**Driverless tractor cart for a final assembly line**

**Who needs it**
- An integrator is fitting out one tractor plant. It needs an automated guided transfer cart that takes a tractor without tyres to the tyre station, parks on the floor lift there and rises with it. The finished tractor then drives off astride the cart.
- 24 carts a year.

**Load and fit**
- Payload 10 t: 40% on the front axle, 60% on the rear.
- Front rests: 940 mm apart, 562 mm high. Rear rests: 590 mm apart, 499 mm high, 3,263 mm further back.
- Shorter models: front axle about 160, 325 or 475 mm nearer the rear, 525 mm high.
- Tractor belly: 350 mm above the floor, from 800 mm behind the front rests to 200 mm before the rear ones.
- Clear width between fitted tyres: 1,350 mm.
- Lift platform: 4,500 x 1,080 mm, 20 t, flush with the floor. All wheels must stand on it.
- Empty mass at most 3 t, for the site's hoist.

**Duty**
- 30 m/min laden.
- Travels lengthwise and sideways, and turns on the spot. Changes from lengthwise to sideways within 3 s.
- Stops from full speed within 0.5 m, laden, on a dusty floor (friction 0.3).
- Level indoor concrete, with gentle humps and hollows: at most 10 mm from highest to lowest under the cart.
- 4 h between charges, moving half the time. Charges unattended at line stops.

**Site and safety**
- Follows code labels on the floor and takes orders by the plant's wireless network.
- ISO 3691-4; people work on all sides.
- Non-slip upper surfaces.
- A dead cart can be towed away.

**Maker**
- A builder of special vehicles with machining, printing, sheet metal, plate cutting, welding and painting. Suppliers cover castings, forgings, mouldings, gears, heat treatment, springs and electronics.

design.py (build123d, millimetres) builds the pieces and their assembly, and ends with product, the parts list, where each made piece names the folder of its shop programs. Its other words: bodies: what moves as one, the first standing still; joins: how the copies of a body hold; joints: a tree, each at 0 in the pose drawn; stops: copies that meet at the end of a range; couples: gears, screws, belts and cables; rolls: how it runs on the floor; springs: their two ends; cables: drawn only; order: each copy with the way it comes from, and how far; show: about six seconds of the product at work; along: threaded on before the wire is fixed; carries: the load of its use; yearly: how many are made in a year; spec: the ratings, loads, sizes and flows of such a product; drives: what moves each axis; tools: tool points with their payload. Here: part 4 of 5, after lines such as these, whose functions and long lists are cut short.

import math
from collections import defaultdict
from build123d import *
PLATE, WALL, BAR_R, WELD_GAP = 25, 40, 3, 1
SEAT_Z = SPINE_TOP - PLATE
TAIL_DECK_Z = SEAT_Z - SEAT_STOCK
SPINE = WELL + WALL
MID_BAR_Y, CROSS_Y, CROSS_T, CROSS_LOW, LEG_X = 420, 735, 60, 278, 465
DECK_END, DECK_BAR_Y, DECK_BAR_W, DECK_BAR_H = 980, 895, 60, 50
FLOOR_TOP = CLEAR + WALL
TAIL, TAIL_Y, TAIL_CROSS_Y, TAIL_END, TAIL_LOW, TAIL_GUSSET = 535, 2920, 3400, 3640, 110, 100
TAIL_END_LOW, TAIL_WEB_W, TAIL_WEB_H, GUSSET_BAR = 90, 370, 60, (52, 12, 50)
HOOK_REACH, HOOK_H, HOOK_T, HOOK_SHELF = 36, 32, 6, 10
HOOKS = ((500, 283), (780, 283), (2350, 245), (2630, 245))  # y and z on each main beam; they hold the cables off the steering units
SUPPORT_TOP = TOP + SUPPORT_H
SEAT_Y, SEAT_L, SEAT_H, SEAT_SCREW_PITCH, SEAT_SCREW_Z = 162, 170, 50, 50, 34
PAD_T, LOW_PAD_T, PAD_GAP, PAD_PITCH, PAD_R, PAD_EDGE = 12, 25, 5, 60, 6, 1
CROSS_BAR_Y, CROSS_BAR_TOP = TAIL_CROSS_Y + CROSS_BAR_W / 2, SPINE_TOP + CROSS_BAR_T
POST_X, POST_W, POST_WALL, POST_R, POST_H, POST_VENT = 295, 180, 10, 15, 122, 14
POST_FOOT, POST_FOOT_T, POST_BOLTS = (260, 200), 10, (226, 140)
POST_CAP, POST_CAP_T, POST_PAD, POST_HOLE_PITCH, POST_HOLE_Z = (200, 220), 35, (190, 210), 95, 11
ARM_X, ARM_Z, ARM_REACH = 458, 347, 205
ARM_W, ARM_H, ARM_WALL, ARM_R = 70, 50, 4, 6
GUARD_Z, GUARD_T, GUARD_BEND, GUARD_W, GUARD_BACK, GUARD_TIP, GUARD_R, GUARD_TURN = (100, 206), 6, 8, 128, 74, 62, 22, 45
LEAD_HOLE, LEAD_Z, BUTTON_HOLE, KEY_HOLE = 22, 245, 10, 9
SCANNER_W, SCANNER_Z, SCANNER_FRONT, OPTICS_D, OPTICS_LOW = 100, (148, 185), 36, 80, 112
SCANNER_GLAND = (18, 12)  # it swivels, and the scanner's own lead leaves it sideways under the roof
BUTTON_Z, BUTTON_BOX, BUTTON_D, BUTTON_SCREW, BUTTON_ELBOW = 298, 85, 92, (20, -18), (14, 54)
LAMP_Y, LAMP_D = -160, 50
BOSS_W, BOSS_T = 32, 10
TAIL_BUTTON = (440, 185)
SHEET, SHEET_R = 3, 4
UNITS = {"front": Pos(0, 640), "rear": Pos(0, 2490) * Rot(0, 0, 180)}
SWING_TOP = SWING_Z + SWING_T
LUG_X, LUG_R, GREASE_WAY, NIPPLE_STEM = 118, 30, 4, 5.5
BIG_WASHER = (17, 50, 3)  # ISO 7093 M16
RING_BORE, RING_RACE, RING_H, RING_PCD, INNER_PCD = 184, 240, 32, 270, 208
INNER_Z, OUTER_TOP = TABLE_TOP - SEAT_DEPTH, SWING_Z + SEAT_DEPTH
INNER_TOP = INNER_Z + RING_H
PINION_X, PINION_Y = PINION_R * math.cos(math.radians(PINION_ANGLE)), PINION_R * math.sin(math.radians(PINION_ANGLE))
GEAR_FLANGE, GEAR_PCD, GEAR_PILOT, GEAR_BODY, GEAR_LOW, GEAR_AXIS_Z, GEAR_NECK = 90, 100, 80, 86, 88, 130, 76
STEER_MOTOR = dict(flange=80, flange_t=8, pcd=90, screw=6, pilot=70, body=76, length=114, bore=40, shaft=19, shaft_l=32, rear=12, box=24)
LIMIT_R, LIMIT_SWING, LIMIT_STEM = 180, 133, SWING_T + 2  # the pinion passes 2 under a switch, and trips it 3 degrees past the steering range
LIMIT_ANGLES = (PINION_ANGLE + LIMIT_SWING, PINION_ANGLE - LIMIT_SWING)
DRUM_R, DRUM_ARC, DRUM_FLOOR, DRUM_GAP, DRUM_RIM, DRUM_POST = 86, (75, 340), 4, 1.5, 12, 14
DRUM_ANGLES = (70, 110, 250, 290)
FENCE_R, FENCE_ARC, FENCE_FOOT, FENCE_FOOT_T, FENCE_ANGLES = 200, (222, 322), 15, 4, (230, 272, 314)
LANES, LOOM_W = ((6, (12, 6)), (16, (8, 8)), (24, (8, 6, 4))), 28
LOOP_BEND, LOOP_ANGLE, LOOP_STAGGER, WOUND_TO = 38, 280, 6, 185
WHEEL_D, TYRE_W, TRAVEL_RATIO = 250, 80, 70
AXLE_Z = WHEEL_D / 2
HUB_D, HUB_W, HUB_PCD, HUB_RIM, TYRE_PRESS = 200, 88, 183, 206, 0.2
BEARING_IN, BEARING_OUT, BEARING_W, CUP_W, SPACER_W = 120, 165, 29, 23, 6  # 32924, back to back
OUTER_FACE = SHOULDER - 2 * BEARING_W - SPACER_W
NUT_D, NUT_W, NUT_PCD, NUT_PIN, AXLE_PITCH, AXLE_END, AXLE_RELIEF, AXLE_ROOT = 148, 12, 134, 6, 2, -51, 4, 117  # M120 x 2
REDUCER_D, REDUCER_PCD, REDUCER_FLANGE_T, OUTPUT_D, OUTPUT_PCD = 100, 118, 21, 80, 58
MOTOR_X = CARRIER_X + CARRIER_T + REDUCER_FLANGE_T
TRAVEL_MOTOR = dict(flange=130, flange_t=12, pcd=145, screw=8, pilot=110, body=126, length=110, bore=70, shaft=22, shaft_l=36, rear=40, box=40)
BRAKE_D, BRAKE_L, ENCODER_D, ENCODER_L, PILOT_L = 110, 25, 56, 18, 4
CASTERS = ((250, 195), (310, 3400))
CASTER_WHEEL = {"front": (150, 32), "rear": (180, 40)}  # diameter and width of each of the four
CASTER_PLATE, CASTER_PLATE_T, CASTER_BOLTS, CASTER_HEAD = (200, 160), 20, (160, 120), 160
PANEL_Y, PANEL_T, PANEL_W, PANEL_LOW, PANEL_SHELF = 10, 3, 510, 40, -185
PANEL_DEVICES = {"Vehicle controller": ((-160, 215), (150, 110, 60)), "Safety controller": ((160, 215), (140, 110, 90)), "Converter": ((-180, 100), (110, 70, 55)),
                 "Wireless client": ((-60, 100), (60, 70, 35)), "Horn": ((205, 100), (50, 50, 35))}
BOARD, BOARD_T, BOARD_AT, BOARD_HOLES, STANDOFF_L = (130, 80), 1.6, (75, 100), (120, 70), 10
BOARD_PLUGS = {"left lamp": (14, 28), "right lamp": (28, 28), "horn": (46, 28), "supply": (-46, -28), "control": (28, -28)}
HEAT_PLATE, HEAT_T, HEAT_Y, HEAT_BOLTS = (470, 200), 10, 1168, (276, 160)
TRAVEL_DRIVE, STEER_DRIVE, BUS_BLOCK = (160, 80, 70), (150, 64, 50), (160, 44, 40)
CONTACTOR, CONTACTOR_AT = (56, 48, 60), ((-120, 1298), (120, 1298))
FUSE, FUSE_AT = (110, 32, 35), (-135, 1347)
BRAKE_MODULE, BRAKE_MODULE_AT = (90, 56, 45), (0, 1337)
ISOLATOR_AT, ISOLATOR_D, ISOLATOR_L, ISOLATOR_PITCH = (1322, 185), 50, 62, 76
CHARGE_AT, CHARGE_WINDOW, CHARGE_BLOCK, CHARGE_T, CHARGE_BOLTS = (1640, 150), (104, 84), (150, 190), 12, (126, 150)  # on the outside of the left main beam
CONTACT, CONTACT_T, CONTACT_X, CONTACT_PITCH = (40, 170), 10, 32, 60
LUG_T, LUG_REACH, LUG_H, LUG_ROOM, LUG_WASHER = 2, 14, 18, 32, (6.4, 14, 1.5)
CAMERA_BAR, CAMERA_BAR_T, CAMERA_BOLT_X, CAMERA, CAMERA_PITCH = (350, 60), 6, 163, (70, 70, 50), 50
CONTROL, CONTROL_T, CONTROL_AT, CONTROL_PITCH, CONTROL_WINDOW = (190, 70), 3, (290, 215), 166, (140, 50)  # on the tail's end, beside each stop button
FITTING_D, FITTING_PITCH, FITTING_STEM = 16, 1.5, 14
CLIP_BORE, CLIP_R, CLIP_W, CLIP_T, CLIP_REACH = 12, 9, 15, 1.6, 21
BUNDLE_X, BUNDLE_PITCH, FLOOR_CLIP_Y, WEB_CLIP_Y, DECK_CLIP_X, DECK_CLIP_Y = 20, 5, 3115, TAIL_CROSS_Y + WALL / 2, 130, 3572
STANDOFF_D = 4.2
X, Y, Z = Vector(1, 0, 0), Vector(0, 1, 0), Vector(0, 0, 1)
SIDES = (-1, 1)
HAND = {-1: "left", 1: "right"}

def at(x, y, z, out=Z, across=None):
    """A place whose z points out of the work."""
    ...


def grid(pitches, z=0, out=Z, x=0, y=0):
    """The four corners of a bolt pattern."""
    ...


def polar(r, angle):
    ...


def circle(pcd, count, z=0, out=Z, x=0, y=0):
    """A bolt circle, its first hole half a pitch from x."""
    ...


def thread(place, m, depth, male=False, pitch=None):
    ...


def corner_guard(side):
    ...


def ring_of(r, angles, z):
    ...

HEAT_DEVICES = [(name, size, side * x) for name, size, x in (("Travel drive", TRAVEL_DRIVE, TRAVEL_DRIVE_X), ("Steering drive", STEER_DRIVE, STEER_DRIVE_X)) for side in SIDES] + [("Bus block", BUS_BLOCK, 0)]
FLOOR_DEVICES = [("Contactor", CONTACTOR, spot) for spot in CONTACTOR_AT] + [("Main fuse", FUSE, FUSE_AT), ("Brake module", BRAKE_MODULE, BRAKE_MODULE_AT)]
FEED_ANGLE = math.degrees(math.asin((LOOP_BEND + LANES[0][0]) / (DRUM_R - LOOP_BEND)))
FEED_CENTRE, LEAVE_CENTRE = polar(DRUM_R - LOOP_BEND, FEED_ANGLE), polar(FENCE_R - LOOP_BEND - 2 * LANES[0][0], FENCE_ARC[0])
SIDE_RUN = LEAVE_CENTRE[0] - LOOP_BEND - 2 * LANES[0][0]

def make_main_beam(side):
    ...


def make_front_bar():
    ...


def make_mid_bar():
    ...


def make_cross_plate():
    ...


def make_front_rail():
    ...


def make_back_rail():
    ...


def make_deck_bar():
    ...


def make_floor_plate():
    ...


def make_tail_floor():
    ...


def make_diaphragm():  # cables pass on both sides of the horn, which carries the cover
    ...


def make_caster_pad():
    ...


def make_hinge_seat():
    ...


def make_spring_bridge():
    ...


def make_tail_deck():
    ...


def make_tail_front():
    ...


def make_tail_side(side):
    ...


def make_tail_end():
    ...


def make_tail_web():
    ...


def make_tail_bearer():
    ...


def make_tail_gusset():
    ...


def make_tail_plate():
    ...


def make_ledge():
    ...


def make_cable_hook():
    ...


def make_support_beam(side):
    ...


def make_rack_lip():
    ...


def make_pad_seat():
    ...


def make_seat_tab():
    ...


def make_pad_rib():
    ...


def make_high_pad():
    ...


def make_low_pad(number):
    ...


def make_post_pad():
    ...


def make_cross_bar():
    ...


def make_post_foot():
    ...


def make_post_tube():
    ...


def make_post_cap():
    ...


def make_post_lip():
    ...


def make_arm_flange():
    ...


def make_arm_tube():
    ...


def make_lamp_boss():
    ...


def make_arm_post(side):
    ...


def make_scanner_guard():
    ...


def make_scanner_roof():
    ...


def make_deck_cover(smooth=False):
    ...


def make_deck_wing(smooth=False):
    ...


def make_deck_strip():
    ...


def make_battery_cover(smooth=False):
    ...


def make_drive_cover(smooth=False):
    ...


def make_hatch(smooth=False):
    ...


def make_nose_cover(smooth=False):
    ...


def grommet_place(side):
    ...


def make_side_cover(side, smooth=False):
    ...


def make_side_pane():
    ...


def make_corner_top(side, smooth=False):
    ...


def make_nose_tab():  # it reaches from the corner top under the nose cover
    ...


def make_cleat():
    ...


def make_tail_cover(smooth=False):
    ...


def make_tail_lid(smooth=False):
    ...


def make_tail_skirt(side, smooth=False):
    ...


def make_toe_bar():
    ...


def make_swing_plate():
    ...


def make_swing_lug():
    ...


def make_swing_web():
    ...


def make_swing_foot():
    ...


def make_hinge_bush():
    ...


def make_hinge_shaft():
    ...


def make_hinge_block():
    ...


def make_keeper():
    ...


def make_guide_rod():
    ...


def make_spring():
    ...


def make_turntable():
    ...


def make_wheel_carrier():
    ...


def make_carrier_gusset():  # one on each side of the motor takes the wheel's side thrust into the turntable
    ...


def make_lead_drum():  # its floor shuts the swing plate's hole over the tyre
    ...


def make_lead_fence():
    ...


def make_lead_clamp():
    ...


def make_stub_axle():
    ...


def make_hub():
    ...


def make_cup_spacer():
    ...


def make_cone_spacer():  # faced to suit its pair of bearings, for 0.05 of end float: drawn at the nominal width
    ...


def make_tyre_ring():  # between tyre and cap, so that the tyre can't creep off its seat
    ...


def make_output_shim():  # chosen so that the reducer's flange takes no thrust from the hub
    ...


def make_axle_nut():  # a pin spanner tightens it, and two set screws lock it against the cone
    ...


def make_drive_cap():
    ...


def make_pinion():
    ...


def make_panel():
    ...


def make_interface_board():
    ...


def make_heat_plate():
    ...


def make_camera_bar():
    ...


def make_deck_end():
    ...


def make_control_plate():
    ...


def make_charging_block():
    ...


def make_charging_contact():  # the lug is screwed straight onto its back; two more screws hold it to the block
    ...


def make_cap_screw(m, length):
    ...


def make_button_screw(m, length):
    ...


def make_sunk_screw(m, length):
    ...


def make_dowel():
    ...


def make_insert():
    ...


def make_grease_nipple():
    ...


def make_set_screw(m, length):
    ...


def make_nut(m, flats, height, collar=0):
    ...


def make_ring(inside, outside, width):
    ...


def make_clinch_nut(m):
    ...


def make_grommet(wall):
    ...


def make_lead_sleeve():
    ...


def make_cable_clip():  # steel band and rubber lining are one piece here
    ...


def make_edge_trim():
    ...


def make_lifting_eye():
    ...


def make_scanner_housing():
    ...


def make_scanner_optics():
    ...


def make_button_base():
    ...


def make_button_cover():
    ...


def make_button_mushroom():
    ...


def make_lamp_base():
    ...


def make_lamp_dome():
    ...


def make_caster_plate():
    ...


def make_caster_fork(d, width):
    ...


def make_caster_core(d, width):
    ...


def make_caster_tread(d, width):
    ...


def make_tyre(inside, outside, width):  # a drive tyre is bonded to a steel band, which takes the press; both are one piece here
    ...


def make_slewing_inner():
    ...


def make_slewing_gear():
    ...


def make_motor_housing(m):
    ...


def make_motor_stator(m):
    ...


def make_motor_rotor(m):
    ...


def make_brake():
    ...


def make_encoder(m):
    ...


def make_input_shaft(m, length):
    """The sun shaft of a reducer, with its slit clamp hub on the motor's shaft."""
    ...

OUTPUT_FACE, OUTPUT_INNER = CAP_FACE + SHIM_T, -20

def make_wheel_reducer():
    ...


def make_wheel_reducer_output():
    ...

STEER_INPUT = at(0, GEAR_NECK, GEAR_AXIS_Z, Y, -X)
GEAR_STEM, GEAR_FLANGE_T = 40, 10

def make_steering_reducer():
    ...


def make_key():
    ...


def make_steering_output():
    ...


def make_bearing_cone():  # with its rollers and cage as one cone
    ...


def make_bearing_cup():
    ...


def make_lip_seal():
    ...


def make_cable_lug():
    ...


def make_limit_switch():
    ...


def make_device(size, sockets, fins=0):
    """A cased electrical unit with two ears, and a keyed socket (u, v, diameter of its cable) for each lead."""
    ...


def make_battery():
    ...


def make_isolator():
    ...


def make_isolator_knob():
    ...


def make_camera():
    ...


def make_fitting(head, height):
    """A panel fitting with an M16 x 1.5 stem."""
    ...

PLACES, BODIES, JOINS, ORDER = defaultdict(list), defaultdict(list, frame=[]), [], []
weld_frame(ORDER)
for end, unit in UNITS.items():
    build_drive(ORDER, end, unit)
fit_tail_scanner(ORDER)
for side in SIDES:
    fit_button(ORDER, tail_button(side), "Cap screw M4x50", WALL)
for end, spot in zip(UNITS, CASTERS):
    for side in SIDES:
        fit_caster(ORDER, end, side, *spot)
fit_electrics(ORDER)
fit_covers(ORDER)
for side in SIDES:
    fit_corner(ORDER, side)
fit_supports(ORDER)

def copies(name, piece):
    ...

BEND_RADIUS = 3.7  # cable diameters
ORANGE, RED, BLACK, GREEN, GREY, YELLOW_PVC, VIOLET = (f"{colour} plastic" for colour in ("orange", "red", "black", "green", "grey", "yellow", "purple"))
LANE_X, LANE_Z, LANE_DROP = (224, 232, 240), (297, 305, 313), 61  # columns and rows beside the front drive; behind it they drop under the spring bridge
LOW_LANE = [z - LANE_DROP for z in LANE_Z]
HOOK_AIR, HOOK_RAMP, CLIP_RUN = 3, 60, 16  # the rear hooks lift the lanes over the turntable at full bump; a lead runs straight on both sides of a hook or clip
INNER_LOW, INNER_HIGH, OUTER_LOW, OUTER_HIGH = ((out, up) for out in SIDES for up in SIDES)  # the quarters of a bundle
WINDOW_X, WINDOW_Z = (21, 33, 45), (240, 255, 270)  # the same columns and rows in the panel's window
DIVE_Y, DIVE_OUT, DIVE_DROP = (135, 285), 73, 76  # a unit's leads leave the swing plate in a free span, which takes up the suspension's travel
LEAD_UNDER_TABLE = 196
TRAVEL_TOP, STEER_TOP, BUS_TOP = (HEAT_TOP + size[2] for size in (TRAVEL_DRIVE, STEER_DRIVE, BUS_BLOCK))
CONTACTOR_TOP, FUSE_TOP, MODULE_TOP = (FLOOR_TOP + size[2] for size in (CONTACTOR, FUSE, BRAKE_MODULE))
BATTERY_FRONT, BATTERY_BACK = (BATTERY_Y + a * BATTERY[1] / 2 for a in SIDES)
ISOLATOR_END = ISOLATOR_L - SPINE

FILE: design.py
def cable(d, finish, *corners):
    """Straight runs between corners (x, y, z), or (x, y, z, body) off the frame, with a round bend at each; a fifth value is that bend's radius."""
    points, bodies = [Vector(*c[:3]) for c in corners], [c[3] if len(c) > 3 else "frame" for c in corners]
    ways = [(b - a).normalized() for a, b in zip(points, points[1:])]
    through = [(bodies[0], points[0], ways[0])]
    for given, body, corner, u, v in zip(corners[1:], bodies[1:], points[1:], ways, ways[1:]):
        reach = max((given[4] if len(given) > 4 else BEND_RADIUS * d) * math.tan(math.radians(u.get_angle(v)) / 2), d / 2)
        if (corner - u * reach - through[-1][1]).dot(u) > 2:
            through.append((body, corner - u * reach, u))
        through.append((body, corner + v * reach, v))
    if (points[-1] - through[-1][1]).dot(ways[-1]) < 2:
        through.pop()
    through.append((bodies[-1], points[-1], ways[-1]))
    return {"d": d, "finish": finish, "through": [[body, [round(v, 1) for v in p], [round(v, 3) for v in way]] for body, p, way in through]}


def port(device, u, v):
    """A plug on the front of a device behind the nose."""
    (x, z), size = PANEL_DEVICES[device]
    return x + u, PANEL_Y - size[2], z + v


def board_port(name):
    return BOARD_AT[0] + BOARD_PLUGS[name][0], PANEL_Y + PANEL_T - STANDOFF_L - BOARD_T, BOARD_AT[1] + BOARD_PLUGS[name][1]


def in_nose(a, b, depth):
    return a, (a[0], depth, a[2]), (b[0], depth, b[2]), b

def trunk(start, side, column, row, depth=-112):
    """From the nose through the panel's window, up over the camera and past the front drive."""
    x, window_x, z = side * LANE_X[column], side * WINDOW_X[column], LANE_Z[row]
    return *in_nose(start, (window_x, 60, WINDOW_Z[row]), depth), (window_x, 190 - 12 * column, z + 2), (x, 330 - 12 * column, z), (x, CROSS_Y + CROSS_T + 20, z), (x, DECK_BAR_Y + 10, LOW_LANE[row])


def onto(x, y, z, top):
    return (x, y, z), (x, y, top)


def jumper(a, b, z):
    return a, (a[0], a[1], z), (b[0], b[1], z), b


def placed(place, body, *corners):
    return [(*(place * Pos(*corner[:3])).position, body, *corner[3:]) for corner in corners]


def bow(centre, r, start, end, z):
    """The corners that make an arc of that radius between two angles."""
    count = math.ceil(abs(end - start) / 60)
    step = (end - start) / count
    return [(centre[0] + u, centre[1] + v, z, r) for u, v in (polar(r / math.cos(math.radians(step / 2)), start + (k + 0.5) * step) for k in range(count))]


def in_bay(end, *corners):
    """Corners round that unit's two drives, from the middle of the heat plate; the rear unit's are the front unit's turned round."""
    return placed(Pos(0, HEAT_Y) * Rot(UNITS[end].orientation), "frame", *corners)


def on_module(u, v, z):
    return onto(BRAKE_MODULE_AT[0] + u, BRAKE_MODULE_AT[1] + v, z, MODULE_TOP)


def unit_cables(end):
    """The leads of one unit rise beside the wheel, are clamped on the drum, make their U, are clamped on the swing plate and go on to the drives."""
    unit, table, arm = UNITS[end], f"{end} turntable", f"{end} arm"
    height = lambda lane, tier: SWING_TOP + sum(LANES[lane][1][:tier]) + LANES[lane][1][tier] / 2
    low = lambda lane, tier: (SIDE_RUN + LANES[lane][0] - DIVE_OUT, height(lane, tier) - DIVE_DROP)

    def lead(lane, tier, finish, rise, finale):
        middle, z, angle = LANES[lane][0], height(lane, tier), LOOP_ANGLE - lane * LOOP_STAGGER
        inner, outer, (low_x, low_z), mitre = DRUM_R + middle, FENCE_R - middle, low(lane, tier), (middle + z - SWING_TOP) / 4
        wound = bow(FEED_CENTRE, LOOP_BEND + middle, 0 if lane else -90, FEED_ANGLE, z) + bow((0, 0), inner, FEED_ANGLE, WOUND_TO, z)
        loop = bow((0, 0), inner, WOUND_TO, angle, z) + bow(polar((inner + outer) / 2, angle), (outer - inner) / 2, angle + 180, angle, z) + bow((0, 0), outer, angle, FENCE_ARC[0], z)
        leave = bow(LEAVE_CENTRE, LEAVE_CENTRE[0] - SIDE_RUN - middle, FENCE_ARC[0], 180, z) + [(SIDE_RUN + middle, DIVE_Y[0] + mitre, z)]
        return cable(LANES[lane][1][tier], finish, *placed(unit, table, *rise, *wound), *placed(unit, arm, *loop, *leave), *placed(unit, "frame", (low_x, DIVE_Y[1] + mitre, low_z)), *finale)

    def beside_motor(lane, tier, y, *start):
        return *start, (70 + 7 * lane, y, LEAD_UNDER_TABLE), (FEED_CENTRE[0] + LOOP_BEND + LANES[lane][0], y, height(lane, tier))

    def to_drive(lane, tier, turn, x, y, top):
        low_x, low_z = low(lane, tier)
        return in_bay(end, (low_x, turn, low_z), *onto(x, y, low_z, top))

    box_x, brake_x = MOTOR_X + TRAVEL_MOTOR["length"] - 36, MOTOR_X + TRAVEL_MOTOR["length"] + BRAKE_L / 2
    encoder_x, steer_y, under = brake_x + (BRAKE_L + ENCODER_L) / 2, PINION_Y + GEAR_NECK + STEER_MOTOR["length"], LEAD_UNDER_TABLE
    brake_x_low, brake_z = low(2, 2)
    to_module = in_bay(end, (brake_x_low, -215, brake_z), (brake_x_low, -185, 240)) + list(on_module(8, 14, 240)) if end == "rear" else in_bay(end, (brake_x_low, -115, brake_z), (brake_x_low, -85, 228)) + list(on_module(-32, -14, 228))
    phases = [lead(lane, tier, ORANGE, beside_motor(lane, tier, y, (box_x, y, under)), to_drive(lane, tier, v, x, v, TRAVEL_TOP)) for lane, tier, y, x, v in ((1, 0, 11, -105, -30), (1, 1, 2, -88, -30), (2, 0, -7, -105, -50))]
    encoder = lead(2, 1, GREEN, beside_motor(2, 1, -15, (encoder_x, -25, AXLE_Z + 14), (encoder_x, -25, under), (box_x - 10, -25, under), (box_x - 42, -15, under)), to_drive(2, 1, -50, -88, -50, TRAVEL_TOP))
    brake = lead(2, 2, BLACK, beside_motor(2, 2, -21, (brake_x, -32, AXLE_Z + 45), (brake_x, -32, under), (box_x - 10, -32, under), (box_x - 45, -21, under)), to_module)
    steer_power = lead(0, 0, ORANGE, [(PINION_X - 5, steer_y - 36, 184), (PINION_X - 5, 0, 184), (-76, 0, 184), (-76, 0, height(0, 0))], to_drive(0, 0, -25, -195, 35, STEER_TOP))
    steer_encoder = lead(0, 1, GREEN, [(PINION_X + ENCODER_D / 2, steer_y + ENCODER_L / 2, GEAR_AXIS_Z), (-95, steer_y + ENCODER_L / 2, GEAR_AXIS_Z), (-84, 12, 170), (-84, 12, 250), (-45, 12, height(0, 1)), (-5, 0, height(0, 1))],
                         to_drive(0, 1, -25, -184, 55, STEER_TOP))
    (ax, ay), (bx, by), switch_z = *(polar(LIMIT_R, a) for a in LIMIT_ANGLES), SWING_TOP + 8
    limits = [cable(4, GREY, *placed(unit, arm, *start, (-140, y, SWING_TOP + 3)), *placed(unit, "frame", (-203, DIVE_Y[1] + 20, z)), *in_bay(end, (-203, -104, z), *onto(x, -68, z, STEER_TOP)))
              for start, y, z, x in (([(ax, ay + 6, switch_z), (ax, 40, switch_z), (80, 145, SWING_TOP + 3)], 180, 203, -204), ([(bx - 6, by, switch_z)], 188, 207, -188))]
    return [*phases, encoder, brake, steer_power, steer_encoder, *limits]


def drive_cables(end):
    """The supplies of one unit's drives from the bus block, and the bus lead between them."""
    hop = lambda *args: in_bay(end, *jumper(*args))
    return [*(cable(8, colour, *hop((-11, v, BUS_TOP), (-75, v, TRAVEL_TOP), 192)) for v, colour in ((14, RED), (30, BLACK))),
            cable(10, BLACK, *hop((-11, -8, BUS_TOP), (-168, -8, STEER_TOP), 188)),
            cable(7, VIOLET, *hop((-166, 40, STEER_TOP), (-105, 48, TRAVEL_TOP), 187))]


def corner_cables(side):
    """Scanner, stop button and lamp, through the cheek's grommet; the last two go on inside the arm."""
    x, gate, out = side * ARM_X, grommet_place(side).position, Plane(grommet_place(side)).z_dir
    inner, outer = gate - out * 45, gate + out * ((ARM_REACH + gate.Y) / -out.Y)
    way = lambda start, z, back=0: (start, (start[0], inner.Y - back, start[2]), (inner.X - side * 50, inner.Y - back, z), (inner.X, inner.Y, z))
    elbow, (scan, stop, lamp) = BUTTON_Z + BUTTON_ELBOW[1], (LEAD_Z + k * 4.8 for k in (-1, 0, 1))
    bend = gate + out * 30
    to_scanner = placed(corner_guard(side), "frame", (-45, -side * 80, scan - 4), (-45, -side * 80, SCANNER_LEAD_Z), (-4.5, -side * 8, SCANNER_LEAD_Z))
    return [cable(4.5, BLACK, *way(port("Safety controller", side * 40, 5), scan), (bend.X, bend.Y, scan), *to_scanner),
            cable(4.5, BLACK, *way(port("Safety controller", side * 40, 18), stop), (outer.X, outer.Y, stop), (x, -ARM_REACH, stop), (x, -ARM_REACH, elbow), (x, -ARM_REACH - ARM_H / 2 - 1, elbow)),
            cable(4, BLACK, *way(board_port(f"{HAND[side]} lamp"), lamp, 14), (outer.X, outer.Y, lamp), (x - side * 8, -ARM_REACH, lamp), (x - side * 8, 6 - ARM_REACH, ARM_Z - 7),
                  *onto(x, LAMP_Y, ARM_Z - 7, ARM_Z + ARM_H / 2 - FITTING_STEM))]


def to_tail(lane, level, seat, x, y, z):
    """From a lane over the rear hooks, through the three clips of its side, to a place on the tail's end; seat: its quarter of the bundle."""
    side, (out, up) = math.copysign(1, x), (k * BUNDLE_PITCH / 2 for k in seat)
    (first, _), (last, hook_z) = HOOKS[2:]
    hooked, middle, across = hook_z + HOOK_SHELF + HOOK_AIR + level - LOW_LANE[1], side * (BUNDLE_X + out), DECK_CLIP_Y - out
    floor, web, deck = FLOOR_TOP + CLIP_R + up, TAIL_DECK_Z - TAIL_WEB_H - CLIP_R + up, TAIL_DECK_Z - CLIP_R + up
    leave, land = TAIL_Y + 60 + 1.5 * (abs(lane) - LANE_X[0]), FLOOR_CLIP_Y - 40 + 2 * out + 4 * up  # staggered, so that the leads lie side by side on their way down
    return ((lane, first - HOOK_RAMP - CLIP_RUN, level), (lane, first - CLIP_RUN, hooked), (lane, last + CLIP_RUN, hooked), (lane, last + CLIP_RUN + HOOK_RAMP, level), (lane, leave, level),
            (middle, land, floor), (middle, FLOOR_CLIP_Y + CLIP_RUN, floor), (middle, WEB_CLIP_Y - CLIP_RUN, web), (middle, WEB_CLIP_Y + 2 * CLIP_RUN, web),
            (middle, across, deck), (side * (DECK_CLIP_X + CLIP_RUN), across, deck), (x, across, z), (x, y, z))


def tail_cable(d, finish, start, column, row, depth, seat, end):
    return cable(d, finish, *trunk(start, 1, column, row, depth), *to_tail(LANE_X[column], LOW_LANE[row], seat, *end))


def behind(name, dx=0, dz=0):
    """The terminals of a fitting on the tail's end."""
    spot = PLACES[name][0].position
    return spot.X + dx, spot.Y - FITTING_STEM, spot.Z + dz


def charge_cable(colour, z, lane, level, turn, x):
    y = CHARGE_AT[0] - LUG_REACH / 2
    return cable(9, colour, (LUG_H - SPINE - CHARGE_T, y, z), (lane, y, z), (lane, BATTERY_FRONT + 20, level), (lane, turn, level), (x, turn, level), (x, BATTERY_FRONT, level))


(K1_X, K_Y), (K2_X, _) = CONTACTOR_AT
TAIL_ELBOW, SCANNER_LEAD_Z = TAIL_BUTTON[1] + BUTTON_ELBOW[1], SCANNER_Z[1] + SCANNER_GLAND[1] / 2 + 1
SOCKET_X, SOCKET_L = PLACES["Scanner socket"][0].position.X, 22
POWER_CABLES = [
    cable(14, RED, (FUSE_AT[0] + 40, BATTERY_FRONT, 220), *onto(FUSE_AT[0] + 40, FUSE_AT[1], 220, FUSE_TOP)),
    cable(14, RED, *onto(FUSE_AT[0] - 35, FUSE_AT[1], ISOLATOR_AT[1], FUSE_TOP)[::-1], (ISOLATOR_END, ISOLATOR_AT[0] + 12, ISOLATOR_AT[1])),
    cable(14, RED, (ISOLATOR_END, ISOLATOR_AT[0] - 12, ISOLATOR_AT[1]), *onto(K1_X - 15, K_Y, ISOLATOR_AT[1], CONTACTOR_TOP)),
    cable(14, RED, *jumper((K1_X + 15, K_Y, CONTACTOR_TOP), (K2_X - 15, K_Y, CONTACTOR_TOP), 187)),
    cable(14, RED, *jumper((K2_X + 15, K_Y, CONTACTOR_TOP), (11, HEAT_Y + 65, BUS_TOP), 204)),
    cable(14, BLACK, (80, BATTERY_FRONT, 220), (80, BATTERY_FRONT - 60, 220), *onto(-11, HEAT_Y + 65, 220, BUS_TOP)),
    cable(6, RED, (ISOLATOR_END, ISOLATOR_AT[0] - 12, ISOLATOR_AT[1] + 14), *onto(-11, HEAT_Y + 46, ISOLATOR_AT[1] + 14, BUS_TOP)),
    charge_cable(RED, CHARGE_AT[1] + CONTACT_X, -212, 226, 1400, -135),
    charge_cable(BLACK, CHARGE_AT[1] - CONTACT_X, -230, 210, 1385, -155),
    cable(8, BLACK, *trunk(port("Converter", -35, 15), -1, 0, 1), (-LANE_X[0], HEAT_Y - 66, LOW_LANE[1]), *onto(-11, HEAT_Y - 66, LOW_LANE[1], BUS_TOP)),
    *(cable(5, GREY, *in_nose(port("Converter", u, -20), plug, depth)) for u, plug, depth in (
        (-30, port("Vehicle controller", -55, -35), -90), (-10, port("Safety controller", -50, -40), -170), (10, board_port("supply"), -160), (35, port("Wireless client", -15, -20), -80))),
    *(c for end in UNITS for c in drive_cables(end))]
CONTROL_CABLES = [
    cable(7, VIOLET, *trunk(port("Vehicle controller", 40, 40), -1, 2, 1), (-LANE_X[2], HEAT_Y - 30, LOW_LANE[1]), *in_bay("front", *onto(-166, 16, LOW_LANE[1], STEER_TOP))),
    cable(7, VIOLET, *jumper((-52, HEAT_Y - 45, TRAVEL_TOP), (52, HEAT_Y + 45, TRAVEL_TOP), 204)),
    cable(7, VIOLET, *in_bay("rear", *onto(-166, 16, 262, STEER_TOP)[::-1]), (130, BATTERY_FRONT - 50, 250), (130, BATTERY_FRONT, 250)),
    cable(7, YELLOW_PVC, *trunk(port("Safety controller", -50, 30), 1, 2, 0, -112), (LANE_X[2], HEAT_Y + 60, LOW_LANE[0]), *onto(K2_X + 15, K_Y + 16, LOW_LANE[0], CONTACTOR_TOP)),
    cable(6, YELLOW_PVC, *trunk(port("Safety controller", 0, -40), 1, 1, 0, -145), (LANE_X[1], HEAT_Y + 10, LOW_LANE[0]), *on_module(-5, -14, LOW_LANE[0])),
    cable(5, YELLOW_PVC, *jumper((K2_X - 15, K_Y + 16, CONTACTOR_TOP), (K1_X + 15, K_Y + 16, CONTACTOR_TOP), 160)),
    *(cable(5, YELLOW_PVC, *jumper((k_x + u, K_Y - 16, CONTACTOR_TOP), (x, HEAT_Y + 66, top), z)) for k_x, u, x, top, z in (
        (K2_X, 15, 168, STEER_TOP, 160), (K2_X, -15, 60, TRAVEL_TOP, 178), (K1_X, 15, -60, TRAVEL_TOP, 178), (K1_X, -15, -208, STEER_TOP, 160))),
    tail_cable(5, YELLOW_PVC, port("Safety controller", -25, 45), 2, 1, -136, OUTER_HIGH, (TAIL_BUTTON[0], TAIL_END + 1, TAIL_ELBOW)),
    tail_cable(5, BLACK, port("Vehicle controller", 15, 40), 2, 2, -128, INNER_HIGH, behind("Pendant socket")),
    tail_cable(5, BLACK, port("Wireless client", 15, 20), 1, 1, -154, OUTER_LOW, behind("Antenna")),
    tail_cable(6, YELLOW_PVC, port("Safety controller", -50, 45), 1, 2, -122, INNER_LOW, behind("Scanner socket")),
    tail_cable(5, BLACK, port("Safety controller", -50, -5), 0, 1, -104, INNER_LOW, behind("Reset button")),
    tail_cable(5, YELLOW_PVC, port("Safety controller", -25, 30), 0, 2, -162, INNER_HIGH, (-TAIL_BUTTON[0], TAIL_END + 1, TAIL_ELBOW)),
    cable(4.5, BLACK, (SCANNER_GLAND[0] / 2, TAIL_END + GUARD_BACK, SCANNER_LEAD_Z), (GUARD_W, TAIL_END + GUARD_BACK, SCANNER_LEAD_Z), (SOCKET_X, TAIL_END + GUARD_BACK, CONTROL_AT[1]),
          (SOCKET_X, TAIL_END + CONTROL_T + SOCKET_L, CONTROL_AT[1])),
    cable(5, GREY, (-150, BATTERY_BACK, LOW_LANE[1]), (-150, BATTERY_BACK + 30, LOW_LANE[1]), (-LANE_X[0], BATTERY_BACK + 90, LOW_LANE[1]), *to_tail(-LANE_X[0], LOW_LANE[1], OUTER_HIGH, *behind("Key switch", -3, 3))),
    cable(5, GREY, *on_module(-30, 14, LOW_LANE[1])[::-1], (-LANE_X[2], BRAKE_MODULE_AT[1] + 14, LOW_LANE[1]), *to_tail(-LANE_X[2], LOW_LANE[1], OUTER_LOW, *behind("Key switch", -3, -3))),
    cable(5, GREY, *in_nose(behind("Rescue socket"), behind("Key switch", 4), TAIL_END - WALL)),
    cable(5, GREEN, *in_nose(port("Vehicle controller", 40, 20), (-8, CASTERS[0][1] - CAMERA[1] / 2, 245), -100)),
    cable(5, GREEN, *in_nose(port("Vehicle controller", 40, -35), port("Wireless client", -15, 20), -80)),
    cable(5, VIOLET, *in_nose(port("Vehicle controller", 55, -10), port("Safety controller", -50, -20), -150)),
    cable(6, GREY, *in_nose(port("Vehicle controller", 10, -35), board_port("control"), -180)),
    cable(4, GREY, *in_nose(board_port("horn"), port("Horn", 0, -15), -60))]

CABLES = [*POWER_CABLES, *CONTROL_CABLES, *(c for side in SIDES for c in corner_cables(side)), *(c for end in UNITS for c in unit_cables(end))]
DEVICES = {name: size for name, size, _ in HEAT_DEVICES + FLOOR_DEVICES} | {name: size for name, (_, size) in PANEL_DEVICES.items()}


def sockets(name):
    """Where cables end on the front of that device."""
    width, height, depth = DEVICES[name]
    ends = [(Plane(place).to_local_coords(Vector(c["through"][k][1])), c["d"]) for place in PLACES[name] for c in CABLES for k in (0, -1)]
    return sorted({(round(p.X), round(p.Y), d) for p, d in ends if abs(p.X) < width / 2 and abs(p.Y) < height / 2 and abs(p.Z - depth) < 1})


if __name__ == "__main__":
    assembly = Compound(children=[
        *copies("Main beam left", make_main_beam(-1)),  # Main beam left
        *copies("Main beam right", make_main_beam(1)),  # Main beam right
        *copies("Front bar", make_front_bar()),  # Front bar
        *copies("Mid bar", make_mid_bar()),  # Mid bar
        *copies("Cross plate", make_cross_plate()),  # Cross plate
        *copies("Front rail", make_front_rail()),  # Front rail
        *copies("Back rail", make_back_rail()),  # Back rail
        *copies("Deck bar", make_deck_bar()),  # Deck bar
        *copies("Floor plate", make_floor_plate()),  # Floor plate
        *copies("Tail floor", make_tail_floor()),  # Tail floor
        *copies("Diaphragm", make_diaphragm()),  # Diaphragm
        *copies("Caster pad", make_caster_pad()),  # Caster pad
        *copies("Hinge seat", make_hinge_seat()),  # Hinge seat
        *copies("Spring bridge", make_spring_bridge()),  # Spring bridge
        *copies("Tail deck", make_tail_deck()),  # Tail deck
        *copies("Tail front", make_tail_front()),  # Tail front
        *copies("Tail end", make_tail_end()),  # Tail end
        *copies("Tail web", make_tail_web()),  # Tail web
        *copies("Tail bearer", make_tail_bearer()),  # Tail bearer
        *copies("Tail gusset", make_tail_gusset()),  # Tail gusset
        *copies("Ledge", make_ledge()),  # Ledge
        *copies("Cable hook", make_cable_hook()),  # Cable hook
        *copies("Tail side left", make_tail_side(-1)),  # Tail side left
        *copies("Tail side right", make_tail_side(1)),  # Tail side right
        *copies("Tail plate", make_tail_plate()),  # Tail plate
        *copies("Support beam left", make_support_beam(-1)),  # Support beam left
        *copies("Support beam right", make_support_beam(1)),  # Support beam right
        *copies("Rack lip", make_rack_lip()),  # Rack lip
        *copies("Pad seat", make_pad_seat()),  # Pad seat
        *copies("Seat tab", make_seat_tab()),  # Seat tab
        *copies("Pad rib", make_pad_rib()),  # Pad rib
        *copies("High pad", make_high_pad()),  # High pad
        *copies("Low pad A", make_low_pad(0)),  # Low pad A
        *copies("Low pad B", make_low_pad(1)),  # Low pad B
        *copies("Low pad C", make_low_pad(2)),  # Low pad C
        *copies("Post pad", make_post_pad()),  # Post pad
        *copies("Cross bar", make_cross_bar()),  # Cross bar
        *copies("Post foot", make_post_foot()),  # Post foot
        *copies("Post tube", make_post_tube()),  # Post tube
        *copies("Post cap", make_post_cap()),  # Post cap
        *copies("Post lip", make_post_lip()),  # Post lip
        *copies("Arm flange", make_arm_flange()),  # Arm flange
        *copies("Arm tube", make_arm_tube()),  # Arm tube
        *copies("Lamp boss", make_lamp_boss()),  # Lamp boss
        *copies("Arm post left", make_arm_post(-1)),  # Arm post left
        *copies("Arm post right", make_arm_post(1)),  # Arm post right
        *copies("Scanner guard", make_scanner_guard()),  # Scanner guard
        *copies("Scanner roof", make_scanner_roof()),  # Scanner roof
        *copies("Deck cover", make_deck_cover()),  # Deck cover
        *copies("Battery cover", make_battery_cover()),  # Battery cover
        *copies("Drive cover", make_drive_cover()),  # Drive cover
        *copies("Hatch", make_hatch()),  # Hatch
        *copies("Nose cover", make_nose_cover()),  # Nose cover
        *copies("Corner top left", make_corner_top(-1)),  # Corner top left
        *copies("Corner top right", make_corner_top(1)),  # Corner top right
        *copies("Deck wing", make_deck_wing()),  # Deck wing
        *copies("Tail lid", make_tail_lid()),  # Tail lid
        *copies("Tail cover", make_tail_cover()),  # Tail cover
        *copies("Side cover left", make_side_cover(-1)),  # Side cover left
        *copies("Side cover right", make_side_cover(1)),  # Side cover right
        *copies("Tail skirt left", make_tail_skirt(-1)),  # Tail skirt left
        *copies("Tail skirt right", make_tail_skirt(1)),  # Tail skirt right
        *copies("Side pane", make_side_pane()),  # Side pane
        *copies("Deck strip", make_deck_strip()),  # Deck strip
        *copies("Cleat", make_cleat()),  # Cleat
        *copies("Nose tab", make_nose_tab()),  # Nose tab
        *copies("Toe bar", make_toe_bar()),  # Toe bar
        *copies("Swing plate", make_swing_plate()),  # Swing plate
        *copies("Swing lug", make_swing_lug()),  # Swing lug
        *copies("Swing web", make_swing_web()),  # Swing web
        *copies("Swing foot", make_swing_foot()),  # Swing foot
        *copies("Turntable", make_turntable()),  # Turntable
        *copies("Wheel carrier", make_wheel_carrier()),  # Wheel carrier
        *copies("Carrier gusset", make_carrier_gusset()),  # Carrier gusset
        *copies("Hinge bush", make_hinge_bush()),  # Hinge bush
        *copies("Hinge shaft", make_hinge_shaft()),  # Hinge shaft
        *copies("Hinge block", make_hinge_block()),  # Hinge block
        *copies("Keeper", make_keeper()),  # Keeper
        *copies("Guide rod", make_guide_rod()),  # Guide rod
        *copies("Suspension spring", make_spring()),  # Suspension spring
        *copies("Stub axle", make_stub_axle()),  # Stub axle
        *copies("Axle nut", make_axle_nut()),  # Axle nut
        *copies("Hub", make_hub()),  # Hub
        *copies("Cup spacer", make_cup_spacer()),  # Cup spacer
        *copies("Cone spacer", make_cone_spacer()),  # Cone spacer
        *copies("Drive cap", make_drive_cap()),  # Drive cap
        *copies("Tyre ring", make_tyre_ring()),  # Tyre ring
        *copies("Output shim", make_output_shim()),  # Output shim
        *copies("Pinion", make_pinion()),  # Pinion
        *copies("Lead drum", make_lead_drum()),  # Lead drum
        *copies("Lead fence", make_lead_fence()),  # Lead fence
        *copies("Lead clamp", make_lead_clamp()),  # Lead clamp
        *copies("Electrical panel", make_panel()),  # Electrical panel
        *copies("Interface board", make_interface_board()),  # Interface board
        *copies("Heat plate", make_heat_plate()),  # Heat plate
        *copies("Camera bar", make_camera_bar()),  # Camera bar
        *copies("Deck end", make_deck_end()),  # Deck end
        *copies("Control plate", make_control_plate()),  # Control plate
        *copies("Charging block", make_charging_block()),  # Charging block
        *copies("Charging contact", make_charging_contact()),  # Charging contact
        *copies("Travel motor housing", make_motor_housing(TRAVEL_MOTOR)),  # Travel motor housing
        *copies("Travel stator", make_motor_stator(TRAVEL_MOTOR)),  # Travel stator
        *copies("Travel rotor", make_motor_rotor(TRAVEL_MOTOR)),  # Travel rotor
        *copies("Travel brake", make_brake()),  # Travel brake
        *copies("Brake disc", make_ring(TRAVEL_MOTOR["shaft"], BRAKE_D - 18, 5)),  # Brake disc
        *copies("Travel encoder", make_encoder(TRAVEL_MOTOR)),  # Travel encoder
        *copies("Wheel reducer", make_wheel_reducer()),  # Wheel reducer
        *copies("Wheel reducer input", make_input_shaft(TRAVEL_MOTOR, MOTOR_X - OUTPUT_INNER + 5)),  # Wheel reducer input
        *copies("Wheel reducer output", make_wheel_reducer_output()),  # Wheel reducer output
        *copies("Bearing cone", make_bearing_cone()),  # Bearing cone
        *copies("Bearing cup", make_bearing_cup()),  # Bearing cup
        *copies("Lip seal", make_lip_seal()),  # Lip seal
        *copies("Drive tyre", make_tyre(HUB_D, WHEEL_D, TYRE_W)),  # Drive tyre
        *copies("Steering motor housing", make_motor_housing(STEER_MOTOR)),  # Steering motor housing
        *copies("Steering stator", make_motor_stator(STEER_MOTOR)),  # Steering stator
        *copies("Steering rotor", make_motor_rotor(STEER_MOTOR)),  # Steering rotor
        *copies("Steering encoder", make_encoder(STEER_MOTOR)),  # Steering encoder
        *copies("Steering reducer", make_steering_reducer()),  # Steering reducer
        *copies("Steering reducer input", make_input_shaft(STEER_MOTOR, GEAR_NECK - GEAR_STEM / 2 - 1)),  # Steering reducer input
        *copies("Steering reducer output", make_steering_output()),  # Steering reducer output
        *copies("Key", make_key()),  # Key
        *copies("Slewing ring inner", make_slewing_inner()),  # Slewing ring inner
        *copies("Slewing ring gear", make_slewing_gear()),  # Slewing ring gear
        *copies("Limit switch", make_limit_switch()),  # Limit switch
        *copies("Stop washer", make_ring(*BIG_WASHER)),  # Stop washer
        *copies("Grease nipple", make_grease_nipple()),  # Grease nipple
        *copies("Dowel", make_dowel()),  # Dowel
        *copies("Insert M4", make_insert()),  # Insert M4
        *copies("Lock nut M16", make_nut(16, 24, 14.8, 4.8)),  # Lock nut M16
        *copies("Cable lug", make_cable_lug()),  # Cable lug
        *copies("Contact washer", make_ring(*LUG_WASHER)),  # Contact washer
        *copies("Front caster plate", make_caster_plate()),  # Front caster plate
        *copies("Front caster fork", make_caster_fork(*CASTER_WHEEL["front"])),  # Front caster fork
        *copies("Front caster wheel", make_caster_core(*CASTER_WHEEL["front"])),  # Front caster wheel
        *copies("Front caster tread", make_caster_tread(*CASTER_WHEEL["front"])),  # Front caster tread
        *copies("Rear caster plate", make_caster_plate()),  # Rear caster plate
        *copies("Rear caster fork", make_caster_fork(*CASTER_WHEEL["rear"])),  # Rear caster fork
        *copies("Rear caster wheel", make_caster_core(*CASTER_WHEEL["rear"])),  # Rear caster wheel
        *copies("Rear caster tread", make_caster_tread(*CASTER_WHEEL["rear"])),  # Rear caster tread
        *copies("Lifting eye", make_lifting_eye()),  # Lifting eye
        *copies("Scanner housing", make_scanner_housing()),  # Scanner housing
        *copies("Scanner optics", make_scanner_optics()),  # Scanner optics
        *copies("Stop button base", make_button_base()),  # Stop button base
        *copies("Stop button cover", make_button_cover()),  # Stop button cover
        *copies("Stop button mushroom", make_button_mushroom()),  # Stop button mushroom
        *copies("Lamp base", make_lamp_base()),  # Lamp base
        *copies("Lamp dome", make_lamp_dome()),  # Lamp dome
        *copies("Cover grommet", make_grommet(SHEET)),  # Cover grommet
        *copies("Post grommet", make_grommet(ARM_WALL)),  # Post grommet
        *copies("Lead sleeve", make_lead_sleeve()),  # Lead sleeve
        *copies("Cable clip", make_cable_clip()),  # Cable clip
        *copies("Edge trim", make_edge_trim()),  # Edge trim
        *copies("Clinch nut M4", make_clinch_nut(4)),  # Clinch nut M4
        *copies("Clinch nut M5", make_clinch_nut(5)),  # Clinch nut M5
        *copies("Standoff", make_ring(3, STANDOFF_D, STANDOFF_L)),  # Standoff
        *copies("Vehicle controller", make_device(PANEL_DEVICES["Vehicle controller"][1], sockets("Vehicle controller"), 9)),  # Vehicle controller
        *copies("Safety controller", make_device(PANEL_DEVICES["Safety controller"][1], sockets("Safety controller"))),  # Safety controller
        *copies("Converter", make_device(PANEL_DEVICES["Converter"][1], sockets("Converter"), 7)),  # Converter
        *copies("Wireless client", make_device(PANEL_DEVICES["Wireless client"][1], sockets("Wireless client"))),  # Wireless client
        *copies("Horn", make_device(PANEL_DEVICES["Horn"][1], sockets("Horn"))),  # Horn
        *copies("Travel drive", make_device(TRAVEL_DRIVE, sockets("Travel drive"), 11)),  # Travel drive
        *copies("Steering drive", make_device(STEER_DRIVE, sockets("Steering drive"), 10)),  # Steering drive
        *copies("Bus block", make_device(BUS_BLOCK, sockets("Bus block"))),  # Bus block
        *copies("Contactor", make_device(CONTACTOR, sockets("Contactor"))),  # Contactor
        *copies("Main fuse", make_device(FUSE, sockets("Main fuse"))),  # Main fuse
        *copies("Brake module", make_device(BRAKE_MODULE, sockets("Brake module"))),  # Brake module
        *copies("Isolator", make_isolator()),  # Isolator
        *copies("Isolator knob", make_isolator_knob()),  # Isolator knob
        *copies("Battery", make_battery()),  # Battery
        *copies("Code camera", make_camera()),  # Code camera
        *copies("Pendant socket", make_fitting(26, SOCKET_L)),  # Pendant socket
        *copies("Antenna", make_fitting(48, 30)),  # Antenna
        *copies("Reset button", make_fitting(22, 10)),  # Reset button
        *copies("Key switch", make_fitting(24, 16)),  # Key switch
        *copies("Rescue socket", make_fitting(26, SOCKET_L)),  # Rescue socket
        *copies("Scanner socket", make_fitting(20, SOCKET_L)),  # Scanner socket
        *copies("Fitting nut", make_nut(FITTING_D, 20, 4)),  # Fitting nut
        *copies("Black screw M5x16", make_cap_screw(5, 16)),  # Black screw M5x16
        *copies("Black screw M8x12", make_cap_screw(8, 12)),  # Black screw M8x12
        *copies("Black screw M8x25", make_cap_screw(8, 25)),  # Black screw M8x25
        *copies("Black screw M10x25", make_cap_screw(10, 25)),  # Black screw M10x25
        *copies("Button screw M4x10", make_button_screw(4, 10)),  # Button screw M4x10
        *copies("Button screw M5x10", make_button_screw(5, 10)),  # Button screw M5x10
        *copies("Button screw M6x12", make_button_screw(6, 12)),  # Button screw M6x12
        *copies("Cap screw M3x6", make_cap_screw(3, 6)),  # Cap screw M3x6
        *copies("Cap screw M4x12", make_cap_screw(4, 12)),  # Cap screw M4x12
        *copies("Cap screw M4x50", make_cap_screw(4, 50)),  # Cap screw M4x50
        *copies("Cap screw M5x10", make_cap_screw(5, 10)),  # Cap screw M5x10
        *copies("Cap screw M5x12", make_cap_screw(5, 12)),  # Cap screw M5x12
        *copies("Cap screw M5x16", make_cap_screw(5, 16)),  # Cap screw M5x16
        *copies("Cap screw M5x55", make_cap_screw(5, 55)),  # Cap screw M5x55
        *copies("Cap screw M6x12", make_cap_screw(6, 12)),  # Cap screw M6x12
        *copies("Cap screw M6x16", make_cap_screw(6, 16)),  # Cap screw M6x16
        *copies("Cap screw M6x20", make_cap_screw(6, 20)),  # Cap screw M6x20
        *copies("Cap screw M6x25", make_cap_screw(6, 25)),  # Cap screw M6x25
        *copies("Cap screw M8x20", make_cap_screw(8, 20)),  # Cap screw M8x20
        *copies("Cap screw M8x25", make_cap_screw(8, 25)),  # Cap screw M8x25
        *copies("Cap screw M8x40", make_cap_screw(8, 40)),  # Cap screw M8x40
        *copies("Cap screw M10x25", make_cap_screw(10, 25)),  # Cap screw M10x25
        *copies("Cap screw M10x50", make_cap_screw(10, 50)),  # Cap screw M10x50
        *copies("Cap screw M12x30", make_cap_screw(12, 30)),  # Cap screw M12x30
        *copies("Cap screw M12x80", make_cap_screw(12, 80)),  # Cap screw M12x80
        *copies("Set screw M5x8", make_set_screw(5, 8)),  # Set screw M5x8
        *copies("Sunk screw M4x30", make_sunk_screw(4, 30)),  # Sunk screw M4x30
        *copies("Sunk screw M5x20", make_sunk_screw(5, 20)),  # Sunk screw M5x20
        *copies("Sunk screw M5x35", make_sunk_screw(5, 35)),  # Sunk screw M5x35
        *copies("Sunk screw M6x20", make_sunk_screw(6, 20)),  # Sunk screw M6x20

        *copies("Sunk screw M6x35", make_sunk_screw(6, 35)),  # Sunk screw M6x35
        *copies("Sunk screw M10x40", make_sunk_screw(10, 40)),  # Sunk screw M10x40
        *copies("Sunk screw M12x45", make_sunk_screw(12, 45)),  # Sunk screw M12x45
        *copies("Sunk screw M12x60", make_sunk_screw(12, 60)),  # Sunk screw M12x60
        *copies("Sunk screw M12x80", make_sunk_screw(12, 80)),  # Sunk screw M12x80
    ])

S355, S235, C45, ACETAL, TREAD_PLATE = "structural steel S355", "mild steel S235", "steel C45", "acetal (POM)", "aluminium 5052-H32"
YELLOW, GREY_PAINT, PAD_GREEN, TYRE_BROWN = "#efb810 paint", "dark grey paint", "#b4c486 plastic", "#b5651d plastic"
BRIGHT, ZINC, BLACKENED = "aluminium", "zinc steel", "blackened steel"
TRAVEL_SERVO = "short-body AGV wheel servo motor 48 V 2.5 kW 3000 rpm, 130 flange, with 24 V 6 N m spring brake and encoder"
STEER_SERVO = "servo motor 48 V 750 W 3000 rpm, 80 flange, with absolute encoder"
WHEEL_REDUCER = "planetary wheel reducer 70:1, 560 N m, with clamp hub"
STEER_REDUCER = "right-angle planetary reducer 70:1, size 90, with clamp hub"
SLEWING_RING = "sealed four-point slewing bearing, 3 t, 155 outer teeth of module 2"
HUB_BEARING = "taper roller bearing 32924, 120 x 165 x 29"
FRONT_CASTER = "AGV swivel castor with four crowned wheels 150 x 32, cast polyamide on iron, 80 trail, 4.5 t"
REAR_CASTER = "AGV swivel castor with four crowned wheels 180 x 40, cast polyamide on iron, 80 trail, 6 t"
CASTER_THREADS = [thread(p, 12, CASTER_PLATE_T) for p in grid(CASTER_BOLTS, SEAT_Z)]
SCANNER = "safety laser scanner 270 degrees, 24 V 4 W, with its own lead and M12 plug"
STOP_BUTTON = "emergency stop palm button 92 mm in its box, two normally closed contacts"
LAMP = "LED dome indicator lamp 50 mm, 24 V 1.5 W"
ISOLATOR = "battery isolator switch 48 V 300 A"
PAYLOAD_KG, FRONT_SHARE, GRAVITY = 10000, 0.4, 9.81
# pad, the height of its top, and the kilograms on each of the two
RESTS = (("High pad", SUPPORT_TOP + SEAT_H + PAD_T, PAYLOAD_KG * FRONT_SHARE / 2), ("Post pad", CROSS_BAR_TOP + POST_FOOT_T + POST_H + POST_CAP_T + PAD_T, PAYLOAD_KG * (1 - FRONT_SHARE) / 2))


def made(folder, material, finish, **more):
    return {"folder": folder, "material": material, "finish": finish, **more}


def bought(name, finish, material, grams, **more):
    return {"bought": name, "finish": finish, "material": material, "grams": grams, **more}


def steered(angle):
    return {"front steering": angle, "rear steering": -angle}


PIECES = {
    "Main beam left": made("main_beam_left", S355, YELLOW),
    "Main beam right": made("main_beam_right", S355, YELLOW),
    "Front bar": made("front_bar", S355, YELLOW),
    "Mid bar": made("mid_bar", S355, YELLOW),
    "Cross plate": made("cross_plate", S355, YELLOW),
    "Front rail": made("front_rail", S355, YELLOW),
    "Back rail": made("back_rail", S355, YELLOW),
    "Deck bar": made("deck_bar", S355, YELLOW),
    "Floor plate": made("floor_plate", S355, YELLOW),
    "Tail floor": made("tail_floor", S355, YELLOW),
    "Diaphragm": made("diaphragm", S355, YELLOW),
    "Caster pad": made("caster_pad", S355, YELLOW),
    "Hinge seat": made("hinge_seat", S355, YELLOW),
    "Spring bridge": made("spring_bridge", S355, YELLOW),
    "Tail deck": made("tail_deck", S355, YELLOW),
    "Tail front": made("tail_front", S355, YELLOW),
    "Tail end": made("tail_end", S355, YELLOW),
    "Tail web": made("tail_web", S355, YELLOW),
    "Tail bearer": made("tail_bearer", S355, YELLOW),
    "Tail gusset": made("tail_gusset", S355, YELLOW),
    "Ledge": made("ledge", S355, YELLOW),
    "Cable hook": made("cable_hook", S355, YELLOW),
    "Tail side left": made("tail_side_left", S355, YELLOW),
    "Tail side right": made("tail_side_right", S355, YELLOW),
    "Tail plate": made("tail_plate", S235, YELLOW),
    "Support beam left": made("support_beam_left", S355, YELLOW),
    "Support beam right": made("support_beam_right", S355, YELLOW),
    "Rack lip": made("rack_lip", S355, YELLOW),
    "Pad seat": made("pad_seat", S355, YELLOW),
    "Seat tab": made("seat_tab", S355, YELLOW),
    "Pad rib": made("pad_rib", S355, YELLOW),
    "High pad": made("high_pad", ACETAL, PAD_GREEN),
    "Low pad A": made("low_pad_a", ACETAL, PAD_GREEN),
    "Low pad B": made("low_pad_b", ACETAL, PAD_GREEN),
    "Low pad C": made("low_pad_c", ACETAL, PAD_GREEN),
    "Post pad": made("post_pad", ACETAL, PAD_GREEN),
    "Cross bar": made("cross_bar", S355, "black paint"),
    "Post foot": made("post_foot", S355, YELLOW),
    "Post tube": made("post_tube", S355, YELLOW),
    "Post cap": made("post_cap", S355, YELLOW),
    "Post lip": made("post_lip", S355, YELLOW),
    "Arm flange": made("arm_flange", S235, YELLOW),
    "Arm tube": made("arm_tube", S235, YELLOW, threads=[thread(at(0, LAMP_Y, ARM_Z + ARM_H / 2), FITTING_D, ARM_WALL, pitch=FITTING_PITCH)]),
    "Lamp boss": made("lamp_boss", S235, YELLOW, threads=[thread(Pos(), FITTING_D, BOSS_T, pitch=FITTING_PITCH)]),
    "Arm post left": made("arm_post_left", S235, YELLOW),
    "Arm post right": made("arm_post_right", S235, YELLOW),
    "Scanner guard": made("scanner_guard", S235, YELLOW),
    "Scanner roof": made("scanner_roof", S235, YELLOW),
    "Deck cover": made("deck_cover", TREAD_PLATE, BRIGHT),
    "Battery cover": made("battery_cover", TREAD_PLATE, BRIGHT),
    "Drive cover": made("drive_cover", TREAD_PLATE, BRIGHT),
    "Hatch": made("hatch", TREAD_PLATE, BRIGHT),
    "Nose cover": made("nose_cover", TREAD_PLATE, BRIGHT),
    "Corner top left": made("corner_top_left", TREAD_PLATE, BRIGHT),
    "Corner top right": made("corner_top_right", TREAD_PLATE, BRIGHT),
    "Deck wing": made("deck_wing", TREAD_PLATE, BRIGHT),
    "Tail lid": made("tail_lid", TREAD_PLATE, BRIGHT),
    "Tail cover": made("tail_cover", TREAD_PLATE, BRIGHT),
    "Side cover left": made("side_cover_left", TREAD_PLATE, BRIGHT),
    "Side cover right": made("side_cover_right", TREAD_PLATE, BRIGHT),
    "Tail skirt left": made("tail_skirt_left", TREAD_PLATE, BRIGHT),
    "Tail skirt right": made("tail_skirt_right", TREAD_PLATE, BRIGHT),
    "Side pane": made("side_pane", "acrylic", "#26262a plastic"),
    "Deck strip": made("deck_strip", S235, YELLOW),
    "Cleat": made("cleat", "aluminium 6063-T6", BRIGHT),
    "Nose tab": made("nose_tab", TREAD_PLATE, BRIGHT),
    "Toe bar": made("toe_bar", S235, ZINC),
    "Swing plate": made("swing_plate", S355, GREY_PAINT),
    "Swing lug": made("swing_lug", S355, GREY_PAINT),
    "Swing web": made("swing_web", S355, GREY_PAINT),
    "Swing foot": made("swing_foot", S355, GREY_PAINT),
    "Turntable": made("turntable", S355, GREY_PAINT),
    "Wheel carrier": made("wheel_carrier", S355, GREY_PAINT),
    "Carrier gusset": made("carrier_gusset", S355, GREY_PAINT),
    "Hinge bush": made("hinge_bush", "phosphor bronze", "bronze"),
    "Hinge shaft": made("hinge_shaft", "hardened shaft steel", "steel"),
    "Hinge block": made("hinge_block", S355, BLACKENED),
    "Keeper": made("keeper", S235, ZINC),
    "Guide rod": made("guide_rod", C45, ZINC),
    "Suspension spring": made("suspension_spring", "spring steel", "blue paint"),
    "Stub axle": made("stub_axle", C45, BLACKENED, threads=[thread(Pos(0, 0, OUTER_FACE), BEARING_IN, OUTER_FACE - AXLE_END, True, AXLE_PITCH)]),
    "Axle nut": made("axle_nut", C45, BLACKENED, threads=[thread(Pos(0, 0, NUT_W), BEARING_IN, NUT_W, pitch=AXLE_PITCH)]),
    "Hub": made("hub", C45, BLACKENED),
    "Cup spacer": made("cup_spacer", C45, BLACKENED),
    "Cone spacer": made("cone_spacer", C45, BLACKENED),
    "Drive cap": made("drive_cap", C45, BLACKENED),
    "Tyre ring": made("tyre_ring", S235, BLACKENED),
    "Output shim": made("output_shim", "stainless steel 304", "steel"),
    "Pinion": made("pinion", "case-hardening steel 16MnCr5", BLACKENED),
    "Lead drum": made("lead_drum", "PA12", "grey plastic"),
    "Lead fence": made("lead_fence", "PA12", "grey plastic"),
    "Lead clamp": made("lead_clamp", "PA12", "grey plastic"),
    "Electrical panel": made("electrical_panel", "galvanised steel DX51D", ZINC),
    "Interface board": made("interface_board", "FR4", "green plastic"),
    "Heat plate": made("heat_plate", "aluminium 6061-T6", BRIGHT),
    "Camera bar": made("camera_bar", S235, ZINC),
    "Deck end": made("deck_end", S235, YELLOW),
    "Control plate": made("control_plate", S235, YELLOW),
    "Charging block": made("charging_block", ACETAL, "black plastic"),
    "Charging contact": made("charging_contact", "copper", "copper"),
    "Travel motor housing": bought(TRAVEL_SERVO, "black paint", "aluminium", 1900),
    "Travel stator": bought(TRAVEL_SERVO, "copper", "steel", 3700),
    "Travel rotor": bought(TRAVEL_SERVO, "steel", "steel", 2200),
    "Travel brake": bought(TRAVEL_SERVO, ZINC, "steel", 1450),
    "Brake disc": bought(TRAVEL_SERVO, BLACKENED, "steel", 200),
    "Travel encoder": bought(TRAVEL_SERVO, "black plastic", "ABS", 90),
    "Wheel reducer": bought(WHEEL_REDUCER, BLACKENED, "steel", 6800, threads=[thread(p, 8, 18) for p in circle(TRAVEL_MOTOR["pcd"], 4, MOTOR_X)]),
    "Wheel reducer input": bought(WHEEL_REDUCER, "steel", "steel", 300),
    "Wheel reducer output": bought(WHEEL_REDUCER, "steel", "steel", 1350, threads=[thread(p, 10, 18) for p in circle(OUTPUT_PCD, 6, OUTPUT_FACE, -Z)]),
    "Bearing cone": bought(HUB_BEARING, "steel", "steel", 1100),
    "Bearing cup": bought(HUB_BEARING, "steel", "steel", 700),
    "Lip seal": bought("radial shaft seal 135 x 160 x 12", "black rubber", "rubber NBR", 90),
    "Drive tyre": bought("polyurethane press-on tyre 250 x 80 x 200, 93 Shore A", TYRE_BROWN, "polyurethane", 3300),
    "Steering motor housing": bought(STEER_SERVO, "black paint", "aluminium", 700),
    "Steering stator": bought(STEER_SERVO, "copper", "steel", 1250),
    "Steering rotor": bought(STEER_SERVO, "steel", "steel", 850),
    "Steering encoder": bought(STEER_SERVO, "black plastic", "ABS", 90),
    "Steering reducer": bought(STEER_REDUCER, ZINC, "steel", 4200, threads=[thread(STEER_INPUT * p, 6, 14) for p in circle(STEER_MOTOR["pcd"], 4)]),
    "Steering reducer input": bought(STEER_REDUCER, "steel", "steel", 190),
    "Steering reducer output": bought(STEER_REDUCER, "steel", "steel", 1000),
    "Key": bought("parallel key DIN 6885 A 6 x 6 x 36", "steel", "steel", 10),
    "Slewing ring inner": bought(SLEWING_RING, "steel", "steel", 4600, threads=[thread(p, 5, 12) for p in ring_of(INNER_PCD / 2, DRUM_ANGLES, INNER_TOP)]),
    "Slewing ring gear": bought(SLEWING_RING, "steel", "steel", 7100, threads=[thread(p, 10, 24) for p in circle(RING_PCD, 8, OUTER_TOP)]),
    "Limit switch": bought("inductive proximity switch M12 x 1, 4 mm range, 24 V, normally closed", "nickel", "brass", 30, threads=[thread(Pos(), 12, LIMIT_STEM, True, 1)]),
    "Stop washer": bought("large washer ISO 7093 M16", ZINC, "steel", 41),
    "Grease nipple": bought("grease nipple DIN 71412 A M6", ZINC, "steel", 3, threads=[thread(Pos(), 6, NIPPLE_STEM, True)]),
    "Dowel": {"bought": "ISO2338 8x20"},
    "Insert M4": {"bought": "INSERT M4x8"},
